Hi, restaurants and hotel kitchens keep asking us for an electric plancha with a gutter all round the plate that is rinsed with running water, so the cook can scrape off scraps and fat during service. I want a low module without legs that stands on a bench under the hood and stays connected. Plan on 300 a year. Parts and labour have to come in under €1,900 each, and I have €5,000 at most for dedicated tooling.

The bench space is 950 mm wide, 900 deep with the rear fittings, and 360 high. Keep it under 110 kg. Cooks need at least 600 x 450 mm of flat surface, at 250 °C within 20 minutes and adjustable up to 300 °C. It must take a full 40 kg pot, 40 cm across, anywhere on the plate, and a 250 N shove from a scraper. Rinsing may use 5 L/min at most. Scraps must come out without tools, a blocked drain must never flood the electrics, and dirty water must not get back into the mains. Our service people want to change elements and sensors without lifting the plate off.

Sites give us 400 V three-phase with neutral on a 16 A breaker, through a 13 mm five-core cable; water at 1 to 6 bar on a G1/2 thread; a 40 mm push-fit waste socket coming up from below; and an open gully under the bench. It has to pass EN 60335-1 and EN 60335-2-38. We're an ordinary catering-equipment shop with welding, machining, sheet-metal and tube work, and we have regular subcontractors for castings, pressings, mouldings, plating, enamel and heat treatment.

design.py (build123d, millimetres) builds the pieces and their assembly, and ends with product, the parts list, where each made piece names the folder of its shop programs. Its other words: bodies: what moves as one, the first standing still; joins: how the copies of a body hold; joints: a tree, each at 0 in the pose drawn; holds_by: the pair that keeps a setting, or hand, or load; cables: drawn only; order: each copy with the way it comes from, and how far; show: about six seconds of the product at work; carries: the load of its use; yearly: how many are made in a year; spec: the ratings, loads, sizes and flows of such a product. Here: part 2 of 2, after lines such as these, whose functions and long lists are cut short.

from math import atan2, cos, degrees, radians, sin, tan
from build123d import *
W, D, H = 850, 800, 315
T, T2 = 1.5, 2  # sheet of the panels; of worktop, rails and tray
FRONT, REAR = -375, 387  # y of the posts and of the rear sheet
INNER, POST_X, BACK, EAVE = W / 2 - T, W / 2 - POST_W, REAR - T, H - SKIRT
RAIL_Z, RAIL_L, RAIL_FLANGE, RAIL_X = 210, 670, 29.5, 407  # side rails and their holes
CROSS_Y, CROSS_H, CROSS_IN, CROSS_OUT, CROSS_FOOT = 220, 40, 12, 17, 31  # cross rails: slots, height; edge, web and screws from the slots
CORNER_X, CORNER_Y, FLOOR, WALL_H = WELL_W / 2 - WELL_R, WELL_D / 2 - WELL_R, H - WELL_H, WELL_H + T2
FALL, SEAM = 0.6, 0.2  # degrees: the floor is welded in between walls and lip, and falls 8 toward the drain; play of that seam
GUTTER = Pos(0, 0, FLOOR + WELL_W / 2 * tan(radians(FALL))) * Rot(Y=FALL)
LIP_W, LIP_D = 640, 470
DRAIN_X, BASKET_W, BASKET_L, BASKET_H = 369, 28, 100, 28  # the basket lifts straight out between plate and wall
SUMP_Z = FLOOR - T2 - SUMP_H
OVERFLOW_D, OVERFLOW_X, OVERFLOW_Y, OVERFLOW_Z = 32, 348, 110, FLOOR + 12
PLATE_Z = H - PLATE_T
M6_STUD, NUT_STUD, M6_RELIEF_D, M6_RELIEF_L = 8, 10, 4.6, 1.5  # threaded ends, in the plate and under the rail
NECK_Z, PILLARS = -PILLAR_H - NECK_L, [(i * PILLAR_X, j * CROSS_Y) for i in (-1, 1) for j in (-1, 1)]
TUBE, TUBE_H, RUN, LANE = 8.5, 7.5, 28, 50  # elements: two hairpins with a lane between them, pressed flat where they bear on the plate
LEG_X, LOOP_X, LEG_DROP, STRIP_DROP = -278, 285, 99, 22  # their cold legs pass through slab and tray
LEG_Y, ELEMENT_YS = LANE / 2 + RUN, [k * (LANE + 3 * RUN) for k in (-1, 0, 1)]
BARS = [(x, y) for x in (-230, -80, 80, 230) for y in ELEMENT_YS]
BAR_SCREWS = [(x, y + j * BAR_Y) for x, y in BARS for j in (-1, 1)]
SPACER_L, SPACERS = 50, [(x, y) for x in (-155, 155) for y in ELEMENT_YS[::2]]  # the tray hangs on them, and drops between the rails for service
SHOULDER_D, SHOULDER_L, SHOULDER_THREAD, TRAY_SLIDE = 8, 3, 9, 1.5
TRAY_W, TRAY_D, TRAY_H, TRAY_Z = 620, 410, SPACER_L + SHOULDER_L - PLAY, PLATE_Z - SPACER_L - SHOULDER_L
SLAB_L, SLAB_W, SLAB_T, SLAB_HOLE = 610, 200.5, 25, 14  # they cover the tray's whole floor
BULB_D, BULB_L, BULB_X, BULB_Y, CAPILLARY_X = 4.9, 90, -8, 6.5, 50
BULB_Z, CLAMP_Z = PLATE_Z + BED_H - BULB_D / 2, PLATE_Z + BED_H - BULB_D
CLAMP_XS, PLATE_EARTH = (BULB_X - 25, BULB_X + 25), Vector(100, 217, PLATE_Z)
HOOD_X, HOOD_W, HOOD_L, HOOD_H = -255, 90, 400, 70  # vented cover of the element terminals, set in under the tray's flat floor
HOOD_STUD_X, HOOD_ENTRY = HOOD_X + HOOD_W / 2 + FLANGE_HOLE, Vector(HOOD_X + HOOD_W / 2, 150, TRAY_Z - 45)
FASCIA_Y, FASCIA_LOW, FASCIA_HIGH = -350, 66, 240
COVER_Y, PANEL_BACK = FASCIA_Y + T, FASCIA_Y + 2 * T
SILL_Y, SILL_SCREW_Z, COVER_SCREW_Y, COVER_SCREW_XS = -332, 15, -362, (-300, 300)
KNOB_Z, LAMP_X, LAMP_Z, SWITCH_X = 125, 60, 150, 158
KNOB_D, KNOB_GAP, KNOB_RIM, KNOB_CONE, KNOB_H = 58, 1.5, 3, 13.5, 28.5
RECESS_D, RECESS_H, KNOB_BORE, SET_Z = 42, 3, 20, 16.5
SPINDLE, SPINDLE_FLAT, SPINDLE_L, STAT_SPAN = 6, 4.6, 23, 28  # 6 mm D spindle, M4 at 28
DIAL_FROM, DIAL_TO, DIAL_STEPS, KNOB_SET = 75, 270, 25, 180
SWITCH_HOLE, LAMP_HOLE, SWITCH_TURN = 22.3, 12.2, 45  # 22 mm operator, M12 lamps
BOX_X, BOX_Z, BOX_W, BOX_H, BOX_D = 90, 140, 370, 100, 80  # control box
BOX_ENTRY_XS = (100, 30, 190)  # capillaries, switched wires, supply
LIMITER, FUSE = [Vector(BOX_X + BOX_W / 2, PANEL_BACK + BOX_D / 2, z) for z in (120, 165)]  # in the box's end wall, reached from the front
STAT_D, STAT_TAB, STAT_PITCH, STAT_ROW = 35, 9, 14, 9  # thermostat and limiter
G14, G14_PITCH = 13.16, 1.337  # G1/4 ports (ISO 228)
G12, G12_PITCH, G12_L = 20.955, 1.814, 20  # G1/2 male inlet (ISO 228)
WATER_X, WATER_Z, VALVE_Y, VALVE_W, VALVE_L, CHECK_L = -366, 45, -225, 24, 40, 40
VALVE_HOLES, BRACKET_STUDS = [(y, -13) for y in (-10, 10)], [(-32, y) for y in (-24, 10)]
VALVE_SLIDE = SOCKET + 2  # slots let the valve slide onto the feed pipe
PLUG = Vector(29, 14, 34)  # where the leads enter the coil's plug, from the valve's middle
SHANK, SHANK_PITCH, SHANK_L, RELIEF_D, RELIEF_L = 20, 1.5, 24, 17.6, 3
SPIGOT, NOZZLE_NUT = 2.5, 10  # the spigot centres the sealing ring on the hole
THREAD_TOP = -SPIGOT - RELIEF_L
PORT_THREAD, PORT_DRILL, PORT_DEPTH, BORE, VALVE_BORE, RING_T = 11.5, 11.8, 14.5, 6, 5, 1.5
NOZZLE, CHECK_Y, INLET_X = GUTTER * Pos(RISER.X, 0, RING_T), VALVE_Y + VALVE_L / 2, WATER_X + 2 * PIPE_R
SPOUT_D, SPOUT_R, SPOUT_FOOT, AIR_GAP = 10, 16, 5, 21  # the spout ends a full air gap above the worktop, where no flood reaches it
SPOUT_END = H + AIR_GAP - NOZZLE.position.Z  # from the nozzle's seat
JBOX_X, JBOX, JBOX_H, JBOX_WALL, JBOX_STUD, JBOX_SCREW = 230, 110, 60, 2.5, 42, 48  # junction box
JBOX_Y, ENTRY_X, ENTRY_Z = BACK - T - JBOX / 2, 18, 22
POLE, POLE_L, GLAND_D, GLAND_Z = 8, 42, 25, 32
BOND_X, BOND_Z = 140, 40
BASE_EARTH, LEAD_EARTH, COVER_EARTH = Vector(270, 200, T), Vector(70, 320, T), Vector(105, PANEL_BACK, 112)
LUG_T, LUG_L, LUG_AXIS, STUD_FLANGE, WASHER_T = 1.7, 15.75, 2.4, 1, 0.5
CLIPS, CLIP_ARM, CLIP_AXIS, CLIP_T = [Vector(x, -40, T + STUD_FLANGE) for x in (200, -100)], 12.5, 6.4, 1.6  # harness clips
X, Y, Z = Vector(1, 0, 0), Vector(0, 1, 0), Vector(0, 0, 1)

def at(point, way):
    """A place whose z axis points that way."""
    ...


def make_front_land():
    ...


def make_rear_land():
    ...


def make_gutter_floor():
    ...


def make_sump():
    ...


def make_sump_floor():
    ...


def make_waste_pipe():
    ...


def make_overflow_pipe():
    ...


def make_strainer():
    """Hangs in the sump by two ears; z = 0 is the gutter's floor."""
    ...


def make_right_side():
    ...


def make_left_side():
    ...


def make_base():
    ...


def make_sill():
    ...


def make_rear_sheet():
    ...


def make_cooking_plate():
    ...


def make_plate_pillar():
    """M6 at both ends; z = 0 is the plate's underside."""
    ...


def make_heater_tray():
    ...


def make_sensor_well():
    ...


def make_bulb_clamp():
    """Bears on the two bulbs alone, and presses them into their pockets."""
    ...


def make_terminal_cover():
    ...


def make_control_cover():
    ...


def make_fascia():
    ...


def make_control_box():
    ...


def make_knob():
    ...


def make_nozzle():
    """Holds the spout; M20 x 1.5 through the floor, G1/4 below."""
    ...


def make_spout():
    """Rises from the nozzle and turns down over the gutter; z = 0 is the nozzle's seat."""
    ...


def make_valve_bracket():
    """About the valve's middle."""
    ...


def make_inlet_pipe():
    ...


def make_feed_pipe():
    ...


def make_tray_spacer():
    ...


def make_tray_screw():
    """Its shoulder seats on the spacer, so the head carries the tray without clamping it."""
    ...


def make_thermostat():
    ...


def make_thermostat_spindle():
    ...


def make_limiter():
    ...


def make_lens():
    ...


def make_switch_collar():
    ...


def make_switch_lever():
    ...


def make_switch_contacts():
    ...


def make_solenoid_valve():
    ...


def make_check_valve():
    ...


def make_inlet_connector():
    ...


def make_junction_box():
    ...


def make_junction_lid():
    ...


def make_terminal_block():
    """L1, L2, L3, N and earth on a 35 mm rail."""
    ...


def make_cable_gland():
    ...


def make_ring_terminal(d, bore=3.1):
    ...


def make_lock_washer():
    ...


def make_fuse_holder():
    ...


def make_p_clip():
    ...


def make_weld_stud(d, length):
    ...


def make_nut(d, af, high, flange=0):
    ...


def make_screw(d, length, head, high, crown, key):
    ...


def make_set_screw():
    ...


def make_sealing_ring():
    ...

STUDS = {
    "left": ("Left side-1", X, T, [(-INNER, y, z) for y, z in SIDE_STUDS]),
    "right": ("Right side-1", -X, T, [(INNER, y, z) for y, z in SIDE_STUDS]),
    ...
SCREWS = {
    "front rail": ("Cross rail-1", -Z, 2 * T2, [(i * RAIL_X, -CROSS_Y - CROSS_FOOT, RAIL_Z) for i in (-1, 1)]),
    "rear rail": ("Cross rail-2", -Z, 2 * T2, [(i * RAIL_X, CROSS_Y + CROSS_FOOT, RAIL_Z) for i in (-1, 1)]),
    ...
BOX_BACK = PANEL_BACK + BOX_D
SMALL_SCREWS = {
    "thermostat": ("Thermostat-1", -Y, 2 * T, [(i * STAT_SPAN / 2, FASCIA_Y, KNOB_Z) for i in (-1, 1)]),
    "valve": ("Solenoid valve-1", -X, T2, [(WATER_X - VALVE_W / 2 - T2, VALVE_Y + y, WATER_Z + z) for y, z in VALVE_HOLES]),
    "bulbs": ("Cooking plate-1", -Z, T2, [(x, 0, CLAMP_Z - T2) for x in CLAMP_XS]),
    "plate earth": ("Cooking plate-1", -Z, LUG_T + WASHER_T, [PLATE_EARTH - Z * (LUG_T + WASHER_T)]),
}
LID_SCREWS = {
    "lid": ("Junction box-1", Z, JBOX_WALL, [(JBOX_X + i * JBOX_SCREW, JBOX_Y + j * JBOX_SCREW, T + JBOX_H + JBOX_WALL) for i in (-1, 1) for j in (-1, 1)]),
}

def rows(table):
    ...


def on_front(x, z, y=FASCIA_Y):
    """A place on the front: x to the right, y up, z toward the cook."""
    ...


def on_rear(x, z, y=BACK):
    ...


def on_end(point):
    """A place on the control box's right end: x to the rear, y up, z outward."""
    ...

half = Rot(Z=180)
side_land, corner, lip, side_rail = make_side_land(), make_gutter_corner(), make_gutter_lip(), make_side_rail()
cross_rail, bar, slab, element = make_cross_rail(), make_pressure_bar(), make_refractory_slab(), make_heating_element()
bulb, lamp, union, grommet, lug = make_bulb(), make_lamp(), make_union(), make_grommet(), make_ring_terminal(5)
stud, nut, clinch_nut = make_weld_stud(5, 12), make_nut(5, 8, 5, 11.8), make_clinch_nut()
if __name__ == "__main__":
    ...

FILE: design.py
    screw, small_screw = make_screw(5, 8, 9.5, 2.75, 4.5, 3), make_screw(4, 8, 7.6, 2.2, 3.8, 2.5)
    bar_screw, tray_screw = make_screw(6, 16, 10, 6, 10, 5), make_tray_screw()
    pillar, spacer, m6_nut = make_plate_pillar(), make_tray_spacer(), make_nut(6, 10, 6, 14.2)

    lamp_nut, lid_screw, clip = make_nut(12, 15, 2.5), make_screw(4, 12, 7.6, 2.2, 3.8, 2.5), make_p_clip()
    assembly = Compound(children=[
        Pos(0, 0, 0) * make_base(),  # Base-1
        Pos(0, SILL_Y, 0) * make_sill(),  # Sill-1
        Pos(0, 0, 0) * make_left_side(),  # Left side-1
        Pos(0, 0, 0) * make_right_side(),  # Right side-1
        *[turn * side_rail for turn in (half, Rot())],  # Side rail
        *[turn * Pos(0, CROSS_Y, RAIL_Z + T2) * cross_rail for turn in (half, Rot())],  # Cross rail
        on_front(0, 0, REAR) * make_rear_sheet(),  # Rear sheet-1
        Pos(0, 0, H) * make_front_land(),  # Front land-1
        Pos(0, 0, H) * half * make_rear_land(),  # Rear land-1
        *[Pos(0, 0, H) * turn * side_land for turn in (half, Rot())],  # Side land
        *[Pos(i * CORNER_X, j * CORNER_Y, H - WALL_H) * Rot(Z=90 * k) * corner for k, (i, j) in enumerate(((1, 1), (-1, 1), (-1, -1), (1, -1)))],  # Gutter corner
        GUTTER * make_gutter_floor(),  # Gutter floor-1
        *[Pos(0, 0, H - WALL_H) * turn * lip for turn in (half, Rot())],  # Gutter lip
        Pos(DRAIN_X, 0, SUMP_Z) * make_sump(),  # Sump-1
        Pos(DRAIN_X, 0, SUMP_Z) * make_sump_floor(),  # Sump floor-1
        Pos(DRAIN_X, 0, 0) * make_waste_pipe(),  # Waste pipe-1
        Pos(OVERFLOW_X, OVERFLOW_Y, 0) * make_overflow_pipe(),  # Overflow pipe-1
        GUTTER * Pos(DRAIN_X, 0, 0) * make_strainer(),  # Strainer-1
        Pos(0, 0, PLATE_Z) * make_cooking_plate(),  # Cooking plate-1
        *[Pos(x, y, PLATE_Z) * pillar for x, y in PILLARS],  # Plate pillar
        *[at((x, y, PLATE_Z + NECK_Z), -Z) * m6_nut for x, y in PILLARS],  # Pillar nut
        *[Pos(0, y, PLATE_Z) * element for y in ELEMENT_YS],  # Heating element
        *[Pos(x, y, PLATE_Z - TUBE_H) * bar for x, y in BARS],  # Pressure bar
        *[at((x, y, PLATE_Z - TUBE_H - T2), -Z) * bar_screw for x, y in BAR_SCREWS],  # Bar screw
        Pos(BULB_X, 0, CLAMP_Z) * make_bulb_clamp(),  # Bulb clamp-1
        *[at((BULB_X, j * BULB_Y, BULB_Z), X) * bulb for j in (-1, 1)],  # Sensor bulb
        *[Pos(x, y, PLATE_Z) * spacer for x, y in SPACERS],  # Tray spacer
        *[at((x, y, TRAY_Z), -Z) * tray_screw for x, y in SPACERS],  # Tray screw
        Pos(0, 0, TRAY_Z) * make_heater_tray(),  # Heater tray-1
        Pos(0, 0, TRAY_Z + T2) * make_sensor_well(),  # Sensor well-1
        *[Pos(0, 0, TRAY_Z + T2 + SLAB_T / 2) * Rot(X=a) * slab for a in (180, 0)],  # Refractory slab
        Pos(HOOD_X, 0, TRAY_Z - HOOD_H) * make_terminal_cover(),  # Terminal cover-1
        Pos(0, 0, 0) * make_control_cover(),  # Control cover-1
        on_front(0, 0) * make_fascia(),  # Fascia-1
        on_front(BOX_X, BOX_Z, BOX_BACK) * make_control_box(),  # Control box-1
        on_front(0, KNOB_Z, PANEL_BACK) * make_thermostat(),  # Thermostat-1
        on_front(0, KNOB_Z, PANEL_BACK) * make_thermostat_spindle(),  # Thermostat spindle-1
        on_front(0, KNOB_Z, FASCIA_Y - KNOB_GAP) * make_knob(),  # Knob-1
        at((0, FASCIA_Y - KNOB_GAP - SET_Z, KNOB_Z + SPINDLE / 2 - SPINDLE_FLAT - 12), -Z) * make_set_screw(),  # Set screw-1
        *[on_front(i * LAMP_X, LAMP_Z) * lamp for i in (-1, 1)],  # Lamp
        on_front(-LAMP_X, LAMP_Z) * make_lens(),  # White lamp lens-1
        on_front(LAMP_X, LAMP_Z) * make_lens(),  # Amber lamp lens-1
        *[at((i * LAMP_X, PANEL_BACK, LAMP_Z), Y) * lamp_nut for i in (-1, 1)],  # Lamp nut
        on_front(SWITCH_X, LAMP_Z) * make_switch_collar(),  # Switch collar-1
        on_front(SWITCH_X, LAMP_Z) * make_switch_lever(),  # Switch lever-1
        on_front(SWITCH_X, LAMP_Z) * make_switch_contacts(),  # Switch contacts-1
        Pos(WATER_X, VALVE_Y, WATER_Z) * make_valve_bracket(),  # Valve bracket-1
        Pos(WATER_X, VALVE_Y, WATER_Z) * make_solenoid_valve(),  # Solenoid valve-1
        at((WATER_X, CHECK_Y, WATER_Z), Y) * make_check_valve(),  # Check valve-1
        at((WATER_X, VALVE_Y - VALVE_L / 2, WATER_Z), -Y) * union,  # Union-1
        at((WATER_X, CHECK_Y + CHECK_L, WATER_Z), Y) * union,  # Union-2
        NOZZLE * at((0, 0, -SHANK_L), -Z) * union,  # Union-3
        Pos(WATER_X, 0, WATER_Z) * make_inlet_pipe(),  # Inlet pipe-1
        Pos(WATER_X, 0, WATER_Z) * Rot(Y=FALL) * make_feed_pipe(),  # Feed pipe-1
        on_rear(INLET_X, WATER_Z, BACK - T) * make_inlet_connector(),  # Inlet connector-1
        NOZZLE * make_nozzle(),  # Nozzle-1
        NOZZLE * make_spout(),  # Spout-1
        NOZZLE * Pos(0, 0, -RING_T) * make_sealing_ring(),  # Sealing ring-1
        on_rear(INLET_X, WATER_Z) * make_nut(G12, 27, 4),  # Inlet nut-1
        NOZZLE * at((0, 0, -RING_T - T2), -Z) * make_nut(SHANK, 30, NOZZLE_NUT),  # Nozzle nut-1
        Pos(JBOX_X, JBOX_Y, T) * make_junction_box(),  # Junction box-1
        Pos(JBOX_X, JBOX_Y, T + JBOX_WALL) * make_terminal_block(),  # Terminal block-1
        Pos(JBOX_X, JBOX_Y, T + JBOX_H) * make_junction_lid(),  # Junction box lid-1

        on_rear(JBOX_X, GLAND_Z) * make_cable_gland(),  # Cable gland-1
        at((JBOX_X, BACK - T - JBOX_WALL, GLAND_Z), -Y) * make_nut(GLAND_D, 30, 3.5),  # Gland nut-1
        on_end(LIMITER - X * T) * make_limiter(),  # Safety limiter-1
        on_end(LIMITER) * make_nut(10, 14, 3),  # Limiter nut-1
        on_end(FUSE) * make_fuse_holder(),  # Fuse holder-1
        at(FUSE - X * T, -X) * lamp_nut,  # Fuse holder nut-1
        on_rear(BOND_X, BOND_Z) * make_weld_stud(6, 16),  # Bonding stud-1
        on_rear(BOND_X, BOND_Z, BACK + 2) * m6_nut,  # Bonding nut-1
        *[at((x, BOX_BACK, BOX_Z), Y) * grommet for x in BOX_ENTRY_XS],  # Grommet
        at(HOOD_ENTRY, X) * grommet,  # Grommet-4
        Plane(BASE_EARTH + Z * STUD_FLANGE, x_dir=Y, z_dir=Z).location * lug,  # Earth ring terminal-1
        Plane(COVER_EARTH + Y * STUD_FLANGE, x_dir=Z, z_dir=Y).location * lug,  # Earth ring terminal-2
        Plane(LEAD_EARTH + Z * STUD_FLANGE, x_dir=-Y, z_dir=Z).location * lug,  # Earth ring terminal-3

        Plane(BASE_EARTH + Z * (STUD_FLANGE + LUG_T), x_dir=-Y, z_dir=Z).location * lug,  # Earth ring terminal-4
        Plane(LEAD_EARTH + Z * (STUD_FLANGE + LUG_T), x_dir=-X, z_dir=Z).location * make_ring_terminal(5, bore=1.8),  # Coil earth terminal-1
        Plane(PLATE_EARTH, x_dir=-X, z_dir=-Z).location * make_ring_terminal(4),  # Plate earth terminal-1
        at(PLATE_EARTH - Z * LUG_T, -Z) * make_lock_washer(),  # Lock washer-1
        *[Pos(p) * clip for p in CLIPS],  # P-clip
        *[at(p, way) * stud for _, _, way, grip, p in rows(STUDS)],  # Weld stud
        *[at(p + way * grip, way) * nut for _, _, way, grip, p in rows(STUDS)],  # Flange nut
        *[at(p - way * grip, -way) * clinch_nut for _, _, way, grip, p in rows(SCREWS)],  # Clinch nut
        *[at(p, way) * screw for _, _, way, grip, p in rows(SCREWS)],  # Screw M5
        *[at(p, way) * small_screw for _, _, way, grip, p in rows(SMALL_SCREWS)],  # Screw M4
        *[at(p, way) * lid_screw for _, _, way, grip, p in rows(LID_SCREWS)],  # Lid screw
    ])


def made(name, material="stainless steel 304", finish="stainless steel", **more):
    return {name: {"folder": name.lower().replace(" ", "_"), "material": material, "finish": finish, **more}}


def bought(name, what, material, finish, *threads, **more):
    return {name: {"bought": what, "material": material, "finish": finish, "threads": list(threads), **more}}


def thread(male, d, pitch, start, end):
    """Along z, or between two points."""
    start, end = [(0, 0, p) if isinstance(p, (int, float)) else p for p in (start, end)]
    return {"male": male, "d": d, "pitch": pitch, "from": start, "to": end}


def put(names, way=Z, travel=40):
    return {"put": names.split(", ") if isinstance(names, str) else names, "from": way, "travel": travel}


def copies(name, places):
    return [f"{name}-{n + 1}" for n in range(len(places))]


def fit(kind, table, *keys, sense=1, travel=15, inward=None):
    """A step for each fastener of these sets; inward is the axis along which it comes from the middle of the body."""
    steps = []
    for n, (key, _, way, _, p) in enumerate(rows(table), 1):
        if key in keys and inward:
            steps.append({"put": [f"{kind}-{n}"], "path": [way * travel, inward * -p.dot(inward) / 4, way * 90]})
        elif key in keys:
            steps.append(put(f"{kind}-{n}", way * sense, travel))
    return steps


def studs(*keys):
    return fit("Weld stud", STUDS, *keys)


def nuts(*keys, **how):
    return fit("Flange nut", STUDS, *keys, **how)


def clinch(*keys):
    return fit("Clinch nut", SCREWS, *keys, sense=-1)


def group(name, first, *steps):
    return {"group": name, "steps": [{"put": [first]}, *steps]}


def wire(colour, *points, d=2.5):
    """A silicone-covered core on the frame."""
    return {"d": d, "finish": f"{colour} rubber", "through": [["frame", Vector(p), way] for p, way in points]}


def spread(k, n, u=X, r=4):
    """Where core k of n lies in a bundle."""
    return u * r * cos(radians(360 * k / n)) + Z * r * sin(radians(360 * k / n))


def pole(k, side):
    return Vector(JBOX_X + (k - 2) * POLE, JBOX_Y + side * (POLE_L / 2 - 5), ENTRY_Z)


def box_entry(n, k, of):
    return Vector(BOX_ENTRY_XS[n], BOX_BACK, BOX_Z) + spread(k, of)


def stat_tab(k, row):
    return Vector((k - 1) * STAT_PITCH, PANEL_BACK + STAT_D + STAT_TAB, KNOB_Z + row * STAT_ROW)


def limiter_tab(k, row):
    return LIMITER + (-T - STAT_D - STAT_TAB, (k - 1) * STAT_PITCH, row * STAT_ROW)


def element_tab(k, side):
    return Vector(LEG_X, ELEMENT_YS[k] + side * LEG_Y, PLATE_Z - LEG_DROP)


def lamp_tab(i, side):
    return Vector(i * LAMP_X + 3 * side, FASCIA_Y + 38, LAMP_Z)


def switch_screw(side, row):
    return Vector(SWITCH_X + 10 * side, FASCIA_Y + 42.5, LAMP_Z + 15 * row)


def to_coil(k):
    p = PLUG + (WATER_X, VALVE_Y, WATER_Z) + spread(k, 3, r=2)
    return (p + (40, 90, 0), -Y), (p + 20 * Y, -Y), (p, -Y)


def link(colour, a, b, rise, way=Y):
    """A short wire that arches from one terminal to another."""
    along = (b - a).normalized()
    return wire(colour, (a, way), (a + way * rise + along * 10, along), (b + way * rise - along * 10, along), (b, -way))


def from_junction(k, side, n, of):
    gland = Vector(JBOX_X + side * ENTRY_X, JBOX_Y - JBOX / 2, ENTRY_Z) + spread(n, of, r=2.5)
    return (pole(k, -1), -Y), (gland + 6 * Y, -Y), (gland - 20 * Y, -Y)


def in_clip(n, k, of, way):
    """Core k on its way through a clip."""
    p = CLIPS[n] + Z * CLIP_AXIS + spread(k, of, r=2.5)
    return (p - way * 10, way), (p + way * 10, way)


def to_box(k):
    """Through the right clip and a loop that lets the cover come 200 forward, into the control box."""
    return (*in_clip(0, k, 5, -Y), (CLIPS[0] + (130, -110, 30) + spread(k, 5), Z - Y), (box_entry(2, k, 5) + (30, 40, 0), -X),
            (box_entry(2, k, 5) + 8 * Y, -Y), (box_entry(2, k, 5) - 5 * Y, -Y))


def from_box(k):
    """Out of the control box, through a like loop and the left clip."""
    return ((box_entry(1, k, 5) - 5 * Y, Y), (box_entry(1, k, 5) + 8 * Y, Y), (box_entry(1, k, 5) + (-30, 50, 0), -X),
            (CLIPS[1] + (-130, -110, 30) + spread(k, 5), Y - Z), *in_clip(1, k, 5, Y))


def in_lug(stud, way=Y, up=Z):
    """Into the barrel of a ring terminal that points that way."""
    p = stud + up * (STUD_FLANGE + LUG_AXIS)
    return (p + way * (LUG_L + 6), -way), (p + way * (LUG_L - 6), -way)


def from_lug(stud, way):
    """Out of the upper ring terminal of a stud on the base."""
    return [(p, way) for p, _ in reversed(in_lug(stud + Z * LUG_T, way))]


def capillary(side, *route):
    """From its switch out of the control box, through a loop, and up the well to its bulb."""
    entry, drop = Vector(BOX_ENTRY_XS[0] + 3 * side, BOX_BACK, BOX_Z), Vector(CAPILLARY_X, side * BULB_Y)
    end = Vector(BULB_X + BULB_L / 2, side * BULB_Y, BULB_Z)
    return {**wire("", *route, (entry - 8 * Y, Y), (entry + 20 * Y, Y), (drop + (150 + 8 * side, -60, 110), Y), (drop + Z * (TRAY_Z - 25), Z),
                   (drop + Z * (PLATE_Z - 8), Z), (end + 3 * X, -X), (end, -X), d=1.5), "finish": "stainless steel"}


PHASES = ("brown", "black", "grey")
CORD_END, FUSE_TAB = Vector(JBOX_X, BACK - 16, GLAND_Z), FUSE - 40 * X
PLATE_LUG = PLATE_EARTH - (LUG_L, 0, LUG_AXIS)
# Cores are 1.5 mm2, glass-braided from the thermostat on, and earth cores 4 mm2 (the coil's 1.5); receptacles and the tie behind each grommet are left out
CABLES = [
    # supply cord 5 x 2.5 mm2, and its cores to the terminals
    wire("black", ((JBOX_X, BACK + 130, 6.5), -Y), ((JBOX_X, BACK + 35, GLAND_Z), -Y), (CORD_END, -Y), d=13),
    *[wire(colour, (CORD_END + X * 2.5 * (k - 2), -Y), (pole(k, 1) + 7 * Y, -Y), (pole(k, 1), -Y)) for k, colour in enumerate((*PHASES, "blue", "green"))],
    # each phase: terminal, limiter, thermostat, element; the elements' far ends form the star point
    *[wire(colour, *from_junction(k, -1, k, 4), *to_box(k), (limiter_tab(k, 1) - 15 * X, X), (limiter_tab(k, 1), X)) for k, colour in enumerate(PHASES)],
    *[wire(colour, (limiter_tab(k, -1), -X), (limiter_tab(k, -1) - 70 * X, -X), (stat_tab(k, 1) + (25, 20 - 4 * k, 0), -X), (stat_tab(k, 1), -Y))
      for k, colour in enumerate(PHASES)],
    *[wire(colour, (stat_tab(k, -1), Y), *from_box(k), (HOOD_ENTRY + spread(k, 3, Y) + 30 * X, -X), (HOOD_ENTRY + spread(k, 3, Y) - 8 * X, -X),
           (element_tab(k, 1) + (18 + 4 * k, 0, -12), -X), (element_tab(k, 1), Z)) for k, colour in enumerate(PHASES)],
    *[link("white", element_tab(k, -1), element_tab(k + 1, -1), 15, -Z) for k in (0, 1)],
    # L3 through the fuse, and neutral, to the water switch
    link("grey", limiter_tab(2, 1), FUSE_TAB + 3 * Y, 14, -X),
    wire("red", (FUSE_TAB - 3 * Y, -X), (switch_screw(-1, 1) + (25, 18, 8), -X), (switch_screw(-1, 1), -Y)),
    wire("blue", *from_junction(3, -1, 3, 4), *to_box(3), (switch_screw(1, 1) + (0, 12, 0), -Y), (switch_screw(1, 1), -Y)),
    # white lamp on fused L3; amber lamp behind limiter and thermostat, so that it is lit only while the elements are
    link("blue", switch_screw(1, 1), lamp_tab(1, 1), 16), link("blue", lamp_tab(1, 1), lamp_tab(-1, -1), 18),
    link("red", switch_screw(-1, 1), lamp_tab(-1, 1), 22), link("grey", stat_tab(2, -1), lamp_tab(1, -1), 14),
    # the water switch connects fused L3 and neutral to the coil
    *[wire(colour, (switch_screw(side, -1), Y), (switch_screw(side, -1) + (-25, 22, -8), -X), (box_entry(1, k, 5) + (25, -16, -4), -X), *from_box(k),
           (CLIPS[1] + (-70, 50, 20) + spread(k, 5), -X), *to_coil(k - 2)) for colour, side, k in (("red", -1, 3), ("blue", 1, 4))],
    # earth: base, control cover, coil, and a bare nickel lead from the plate; no clamp or barrel takes more than one core
    wire("green", *from_junction(4, 1, 0, 1), *in_lug(BASE_EARTH)),
    wire("green", *from_lug(BASE_EARTH, -Y), *to_box(4), (COVER_EARTH + (25, 55, LUG_L + 25), -X), (COVER_EARTH + (0, 15, LUG_L + 20), -Y),
         *in_lug(COVER_EARTH, Z, Y)),
    wire("green", *from_lug(LEAD_EARTH, -X), *to_coil(0)),
    {**wire("", (PLATE_LUG + 6 * X, -X), (PLATE_LUG - 4 * X, -X), ((LEAD_EARTH.X, CROSS_Y, FLOOR + 8), -Z), ((LEAD_EARTH.X, LIP_D / 2, FLOOR - 5), Y),
            ((LEAD_EARTH.X, CROSS_Y + 2 * CROSS_FOOT, RAIL_Z), -Z), *in_lug(LEAD_EARTH, -Y)), "finish": "nickel"},
    # sleeved capillaries from thermostat and limiter to their bulbs; each is 1500 long, and its spare turns are left out
    capillary(-1, ((22, PANEL_BACK + 20, KNOB_Z), X)),
    capillary(1, (LIMITER + (-20, 22, 0), Y), (LIMITER + (-50, 32, -16), -X), (LIMITER + (-150, 22, 0), -X)),
]

STAT = "three-pole capillary thermostat 100-450 C, stopped at 350 C after 270 degrees, 400 V 16 A, with off position"
SWITCH = "panel selector switch 22 mm, 2 positions 45 degrees apart, maintained, 2 NO, 230 V 3 A, long lever"
LAMP = "panel indicator lamp 12 mm, neon, 230 V AC"
JUNCTION = "junction box 110 x 110 x 60, IP55, with two glands and five rail terminals 4 mm2, 400 V"
A2, BRASS = ("stainless steel 304", "stainless steel"), ("brass", "brass")
STAINLESS = ["Base", "Sill", "Left side", "Right side", "Side rail", "Cross rail", "Rear sheet", "Front land", "Rear land", "Side land",
             "Gutter corner", "Gutter floor", "Gutter lip", "Sump", "Sump floor", "Waste pipe", "Overflow pipe", "Strainer", "Heater tray",
             "Sensor well", "Pressure bar", "Bulb clamp", "Terminal cover", "Control cover", "Control box", "Valve bracket", "Spout"]
LANDS = ["Front land-1", "Rear land-1", "Side land-1", "Side land-2"]
CORNERS = [f"Gutter corner-{n}" for n in (1, 2, 3, 4)]
LEAN = Plane(GUTTER).z_dir

product = {
    "name": "Electric plancha with rinsed gutter",
    "yearly": 300,
    "pieces": {
        **{name: piece for each in STAINLESS for name, piece in made(each).items()},
        **made("Nozzle", threads=[thread(True, SHANK, SHANK_PITCH, THREAD_TOP, -SHANK_L), thread(False, G14, G14_PITCH, -SHANK_L, PORT_THREAD - SHANK_L)]),
        **made("Plate pillar", threads=[thread(True, 6, 1, M6_RELIEF_L, M6_STUD), thread(True, 6, 1, NECK_Z - M6_RELIEF_L, NECK_Z - NUT_STUD)]),
        **made("Cooking plate", "mild steel S235", "chrome"),
        **made("Fascia", "steel DC01", "#964a4c paint"),
        **made("Knob", "brass C360", "chrome"),
        **made("Inlet pipe", "copper", "copper"),
        **made("Feed pipe", "copper", "copper"),
        **bought("Heating element", "tubular heating element 230 V 2500 W, 8.5 mm with a flat contact face, four runs, cold legs, sheath of alloy 800",
                 "stainless alloy 800", "blackened steel", grams=650),
        **bought("Refractory slab", "microporous refractory board 610 x 200 x 25, 1000 C, 0.035 W/mK", "ceramic", "#cfc8b8 paint", grams=1000),
        **bought("Tray spacer", "male-female hexagon standoff M6 x 50 + 8, 10 across flats, A2", *A2,
                 thread(True, 6, 1, 0, M6_STUD), thread(False, 6, 1, -SPACER_L, 12 - SPACER_L)),
        **bought("Tray screw", "slotted shoulder screw DIN 923 M6 x 3, shoulder 8, A2", *A2, thread(True, 6, 1, -SHOULDER_L, -SHOULDER_L - SHOULDER_THREAD)),
        **bought("Pillar nut", "serrated flange nut M6, A2, DIN 6923", *A2, thread(False, 6, 1, 0, 6)),
        **bought("Thermostat", STAT, "ceramic", "white", *[thread(False, 4, 0.7, (x, 0, 0), (x, 0, -6)) for x in (-STAT_SPAN / 2, STAT_SPAN / 2)], grams=110),
        **bought("Thermostat spindle", STAT, "zinc steel", "zinc steel"),
        **bought("Safety limiter", "three-pole safety thermal cut-out 420 C, manual reset, 400 V 16 A", "ceramic", "white", thread(True, 10, 1, 0, 9), grams=110),
        # each bulb is part of its thermostat or cut-out, and has a capillary but no lead
        **bought("Sensor bulb", "capillary bulb 5 x 90, 500 C, supplied on thermostat and cut-out", *A2),
        **bought("Lamp", LAMP, "brass", "nickel", thread(True, 12, 1, 0, -30), grams=15),
        **bought("White lamp lens", LAMP, "glass", "white"),
        **bought("Amber lamp lens", LAMP, "glass", "#c87a1e plastic"),
        **bought("Lamp nut", "thin panel nut M12x1, hexagon 15", "brass", "nickel", thread(False, 12, 1, 0, 2.5)),
        **bought("Switch collar", SWITCH, "zinc", "chrome", thread(True, 22, 1.5, -2.5, -16)),
        **bought("Switch lever", SWITCH, "PA6", "black plastic"),
        **bought("Switch contacts", SWITCH, "PA6", "grey plastic", thread(False, 22, 1.5, -2 * T, -16)),
        **bought("Solenoid valve", "water solenoid valve 2/2, normally closed, G1/4, 230 V 8 W, 10 bar, with flow trimmer and IP65 plug", *BRASS,
                 *[thread(False, G14, G14_PITCH, (0, j * VALVE_L / 2, 0), (0, j * (VALVE_L / 2 - 11), 0)) for j in (-1, 1)],
                 *[thread(False, 4, 0.7, (-VALVE_W / 2, y, z), (10 - VALVE_W / 2, y, z)) for y, z in VALVE_HOLES], grams=320),
        # a second backflow guard, behind the spout's air gap
        **bought("Check valve", "spring check valve G1/4 (EN 13959), male to female, 10 bar, with 4 L/min flow regulator", *BRASS,
                 thread(True, G14, G14_PITCH, 0, -9), thread(False, G14, G14_PITCH, CHECK_L, CHECK_L - 11)),
        **bought("Union", "compression union G1/4 male, 8 mm tube, with nut and olive", *BRASS, thread(True, G14, G14_PITCH, 0, -9)),
        **bought("Inlet connector", "bulkhead compression connector G1/2 male, 8 mm tube", *BRASS, thread(True, G12, G12_PITCH, 0, G12_L)),
        **bought("Inlet nut", "back nut G1/2, hexagon 27, 4 thick", *BRASS, thread(False, G12, G12_PITCH, 0, 4)),
        **bought("Nozzle nut", "thin nut M20x1.5, hexagon 30, 10 thick, brass", *BRASS, thread(False, SHANK, SHANK_PITCH, 0, NOZZLE_NUT)),
        **bought("Sealing ring", "flat sealing ring DIN 7603 20 x 24 x 1.5, copper, for M20", "copper, annealed", "copper"),
        **bought("Junction box", JUNCTION, "PC V0", "grey plastic",
                 *[thread(False, 4, 0.7, (i * JBOX_SCREW, j * JBOX_SCREW, JBOX_H), (i * JBOX_SCREW, j * JBOX_SCREW, JBOX_H - 12)) for i in (-1, 1) for j in (-1, 1)]),
        **bought("Terminal block", JUNCTION, "PA6 V0", "grey plastic"),
        **bought("Junction box lid", JUNCTION, "PC V0", "grey plastic"),
        **bought("Cable gland", "brass cable gland M25 x 1.5, cable 10 to 17 mm, IP68", "brass", "nickel", thread(True, GLAND_D, 1.5, 0, -8)),
        **bought("Gland nut", "gland locknut M25 x 1.5", "brass", "nickel", thread(False, GLAND_D, 1.5, 0, 3.5)),
        **bought("Limiter nut", "thin panel nut M10x1, hexagon 14, 3 thick, brass", *BRASS, thread(False, 10, 1, 0, 3)),
        **bought("Grommet", "silicone grommet for a 20 mm hole, 20 x 15, 1.5 mm panel", "silicone", "black rubber", flexible=True),
        **bought("Earth ring terminal", "bare ring terminal 4 mm2, M5", "copper, tinned", "tin"),
        **bought("Coil earth terminal", "bare ring terminal 1.5 mm2, M5", "copper, tinned", "tin"),
        **bought("Plate earth terminal", "bare ring terminal 4 mm2, M4, pure nickel, 650 C", "nickel", "nickel"),
        **bought("Lock washer", "serrated lock washer M4, DIN 6798 A, A2", *A2),
        **bought("Fuse holder", "panel fuse holder 5 x 20, M12, 250 V, with fuse T 1 A", "bakelite", "black plastic", thread(True, 12, 1, 0, -12)),
        **bought("Fuse holder nut", "thin panel nut M12x1, hexagon 15", "brass", "nickel", thread(False, 12, 1, 0, 2.5)),
        **bought("P-clip", "stainless P-clip with silicone lining, for an 8 mm bundle, M5", *A2, grams=6),
        **bought("Bonding stud", "weld stud M6 x 16, ISO 13918 PT, A2", *A2, thread(True, 6, 1, 2, 16)),
        # the bonding nut is drawn 2 off the sheet, where the site's lug goes
        **bought("Bonding nut", "serrated flange nut M6, A2, DIN 6923", *A2, thread(False, 6, 1, 0, 6)),
        **bought("Weld stud", "weld stud M5 x 12, ISO 13918 PT, A2", *A2, thread(True, 5, 0.8, 2, 12)),
        **bought("Flange nut", "serrated flange nut M5, A2, DIN 6923", *A2, thread(False, 5, 0.8, 0, 5)),
        **{name: {"bought": size, "material": A2[0], "finish": A2[1]} for name, size in (
            ("Screw M5", "ISO7380 M5x8"), ("Screw M4", "ISO7380 M4x8"), ("Lid screw", "ISO7380 M4x12"),
            ("Bar screw", "ISO4762 M6x16"), ("Set screw", "ISO4026 M4x12"))},
        "Clinch nut": {"bought": "CLINCH M5", "material": "stainless steel 420", "finish": A2[1]},  # hardened, to bite into 304
    },
    # the set screw goes in with thread-locker
    "bodies": {"frame": ["Base-1"], "knob": ["Knob-1", "Set screw-1", "Thermostat spindle-1"], "lever": ["Switch lever-1"]},

    "joins": [
        # TIG seams of the worktop, tight and dressed
        *[[name, "Gutter floor-1", "weld"] for name in [*LANDS, *CORNERS, "Gutter lip-1", "Gutter lip-2", "Sump-1", "Overflow pipe-1"]],
        *[[wide, narrow, "weld"] for wide in LANDS[:2] for narrow in LANDS[2:]],
        *[[corner, LANDS[n], "weld"] for corner, pair in zip(CORNERS, ((1, 3), (1, 2), (0, 2), (0, 3))) for n in pair],
        ["Gutter lip-1", "Gutter lip-2", "weld"], ["Sump-1", "Side land-2", "weld"], ["Sump floor-1", "Sump-1", "weld"],
        ["Waste pipe-1", "Sump floor-1", "weld"], ["Spout-1", "Nozzle-1", "weld"],
        # tacked
        ["Sensor well-1", "Heater tray-1", "weld"],
        # spot welds, with a flat electrode on the face that shows
        ["Sill-1", "Base-1", "weld"], ["Side rail-1", "Left side-1", "weld"], ["Side rail-2", "Right side-1", "weld"],
        # capacitor-discharge studs, and clinch nuts
        *[[row[1], f"Weld stud-{n}", "weld"] for n, row in enumerate(rows(STUDS), 1)], ["Base-1", "Bonding stud-1", "weld"],
        *[[f"Clinch nut-{n}", row[1], "press"] for n, row in enumerate(rows(SCREWS), 1)],
        # compression nuts squeeze olives onto the pipes, and the G1/4 threads are set in sealant
        ["Inlet pipe-1", "Inlet connector-1", "crimp"], ["Inlet pipe-1", "Union-1", "crimp"],
        ["Feed pipe-1", "Union-2", "crimp"], ["Feed pipe-1", "Union-3", "crimp"],
        *[[name, "Heater tray-1", "rests"] for name in ("Refractory slab-1", "Refractory slab-2")],
        ["Strainer-1", "Gutter floor-1", "rests"],
        # the lamps come with their lenses in
        ["White lamp lens-1", "Lamp-1", "press"], ["Amber lamp lens-1", "Lamp-2", "press"],
    ],
    "joints": [
        {"name": "temperature", "type": "hinge", "on": "frame", "moves": "knob", "at": [0, FASCIA_Y, KNOB_Z], "axis": Y,
         "range": [-KNOB_SET, DIAL_TO - KNOB_SET], "holds_by": ["Thermostat spindle-1", "Thermostat-1"]},
        {"name": "water", "type": "hinge", "on": "frame", "moves": "lever", "at": [SWITCH_X, FASCIA_Y, LAMP_Z], "axis": Y,
         "range": [-SWITCH_TURN / 2, SWITCH_TURN / 2], "holds_by": ["Switch lever-1", "Switch collar-1"]},
    ],
    "order": [
        group("base", "Base-1", put("Sill-1"), *studs("valve", "junction box", "base earth", "plate earth", "clips"), put("Bonding stud-1", Y),
              *clinch("cover foot")),
        group("left", "Left side-1", put("Side rail-1", X), *studs("left"), *clinch("rear left")),
        group("right", "Right side-1", put("Side rail-2", -X), *studs("right"), *clinch("rear right")),
        group("front rail", "Cross rail-1", *clinch("front rail")),
        group("rear rail", "Cross rail-2", *clinch("rear rail")),

        group("nozzle", "Nozzle-1", put("Spout-1", LEAN)),
        # nozzle and feed pipe are joined while the worktop lies upside down on the bench, on blocks that clear the spout
        group("worktop", "Gutter floor-1", put("Gutter lip-1"), put("Gutter lip-2"), put(CORNERS, Z, 60), put(LANDS[2:], Z, 60), put(LANDS[:2], Z, 80),
              put("Sump-1", -Z), put("Sump floor-1", -Z), put("Waste pipe-1", -Z), put("Overflow pipe-1", -Z), *studs("front land", "rear land"),
              *clinch("cover top"), put("Sealing ring-1"), put("@nozzle", LEAN, 80), put("Nozzle nut-1", -LEAN), put("Union-3", -LEAN), put("Feed pipe-1", -LEAN)),
        group("valve", "Solenoid valve-1", put("Check valve-1", Y), put("Union-1", -Y), put("Union-2", Y), put("Valve bracket-1", -X),
              *fit("Screw M4", SMALL_SCREWS, "valve")),
        group("terminal cover", "Terminal cover-1", put("Grommet-4", X)),
        group("tray", "Heater tray-1", put("Sensor well-1"), *studs("terminal cover"), put("Refractory slab-1", Z, 60), put("Refractory slab-2", Z, 60)),
        # the heater is built with the plate face down on the bench, turned over, and lowered in by a vacuum lifter
        group("heater", "Cooking plate-1", put(copies("Heating element", ELEMENT_YS), -Z), put(copies("Pressure bar", BARS), -Z, 100),
              put(copies("Bar screw", BAR_SCREWS), -Z, 100), put(copies("Plate pillar", PILLARS), -Z), put(copies("Tray spacer", SPACERS), -Z),
              put("Plate earth terminal-1", -Z), put("Lock washer-1", -Z), *fit("Screw M4", SMALL_SCREWS, "plate earth"),
              put("@tray", -Z, 110), put(copies("Tray screw", SPACERS), -Z), put("@terminal cover", -Z, 60), *nuts("terminal cover")),
        group("fascia", "Fascia-1", *studs("fascia", "control box")),
        group("control box", "Control box-1", put("Grommet-1, Grommet-2, Grommet-3", Y), put("Safety limiter-1", -X), put("Limiter nut-1", X),
              put("Fuse holder-1", X, 50), put("Fuse holder nut-1", -X, 50)),
        group("controls", "Control cover-1", *studs("cover earth"), put("@fascia", -Y, 50), *nuts("fascia"),
              put("Thermostat-1, Thermostat spindle-1", Y), *fit("Screw M4", SMALL_SCREWS, "thermostat"),
              put("Lamp-1, White lamp lens-1", -Y, 50), put("Lamp-2, Amber lamp lens-1", -Y, 50), put("Lamp nut-1, Lamp nut-2", Y),
              put("Switch collar-1, Switch lever-1", -Y), put("Switch contacts-1", Y),
              put("Earth ring terminal-2", Y), *nuts("cover earth"), put("@control box", Y, 60), *nuts("control box")),
        # each unit is wired before its box or lid is shut
        {"put": ["@base"]},
        put("Junction box-1, Terminal block-1", Z, 90), *nuts("junction box"), put("Cable gland-1", Y), put("Gland nut-1", -Y, 8),
        put("Junction box lid-1"), *fit("Lid screw", LID_SCREWS, "lid"), put("Earth ring terminal-1"), put("Earth ring terminal-4"), put("P-clip-1, P-clip-2"),
        *nuts("base earth", "clips"), put("Bonding nut-1", Y), put("Inlet connector-1", -Y), put("Inlet nut-1", Y),
        put("@left", -X, 60), *nuts("left", travel=60), put("@front rail", X), put("@rear rail", X), put("@right", X, 60), *nuts("right", travel=60),
        *fit("Screw M5", SCREWS, "front rail", "rear rail", inward=X), put("@worktop", Z, 330), *nuts("front land", "rear land", travel=130, inward=X),
        # the valve slides onto the feed pipe just inside the open front; all unions are tried under pressure before the heater goes in
        {"put": ["@valve"], "path": [-Y * VALVE_SLIDE, Z * 40, X * 60, -Y * 250]}, *nuts("valve", travel=105, inward=X), put("Inlet pipe-1", -Y, 760),
        put("@heater", Z, 150), put(copies("Pillar nut", PILLARS), -Z, 80), put("Earth ring terminal-3", Z, 120),
        put("Coil earth terminal-1", Z, 120), *nuts("plate earth", travel=120),
        # the bulbs stay on their capillaries, and go in, or are changed, from below through the well
        put("Sensor bulb-1, Sensor bulb-2", -Z, 120), put("Bulb clamp-1", -Z, 120), *fit("Screw M4", SMALL_SCREWS, "bulbs", travel=120),
        put("@controls", -Y, 140), *fit("Screw M5", SCREWS, "cover top", "cover foot"),
        put("Rear sheet-1", Y), *fit("Screw M5", SCREWS, "rear left", "rear right"), put("Knob-1", -Y), put("Set screw-1", -Z, 15),
        put("Strainer-1", Z, 110),
    ],
    "show": [{"move": {"temperature": -KNOB_SET, "water": -SWITCH_TURN / 2}, "seconds": 1}, {"move": {"water": SWITCH_TURN / 2}, "seconds": 1},
             {"move": {"temperature": DIAL_TO - KNOB_SET}, "seconds": 1.5}, {"light": True, "seconds": 1.5},
             {"move": {"temperature": 0}, "seconds": 1}],
    "cables": CABLES,
    "carries": [{"on": ["Cooking plate-1"], "newtons": 500}],
    "spec": {
        # size of the body with its spout, without the rear fittings; the supply is 400 V three-phase behind a 16 A all-pole breaker, 230 V on each element
        "size": [W, D, H + AIR_GAP + SPOUT_R + SPOUT_D / 2], "volts": 230, "watts": 7500, "hot": {name: 600 for name in copies("Heating element", ELEMENT_YS)},
        "mates": [["Inlet connector-1", "G1/2"]],
        "loads": [{"on": "Cooking plate-1", "newtons": 300, "way": [1, 0, 0]}, *[{"in": name, "bar": 6} for name in ("Inlet pipe-1", "Feed pipe-1")]],
        "flows": [
            {"of": "water", "bar": 6, "in": [INLET_X, BACK + 10, WATER_Z], "out": [WATER_X, VALVE_Y, WATER_Z], "bore": 4},
            {"of": "water", "bar": 6, "in": [WATER_X, VALVE_Y, WATER_Z], "out": (NOZZLE * Pos(0, 2 * SPOUT_R, SPOUT_END + 2)).position, "bore": 4},
            {"of": "water", "bar": 0, "in": [DRAIN_X + 14, 0, SUMP_Z + 5], "out": [DRAIN_X + 14, 0, 20], "bore": 28},
            {"of": "water", "bar": 0, "in": [OVERFLOW_X + 10, OVERFLOW_Y, OVERFLOW_Z - 5], "out": [OVERFLOW_X + 10, OVERFLOW_Y, 20], "bore": 25},
        ],
    },
}
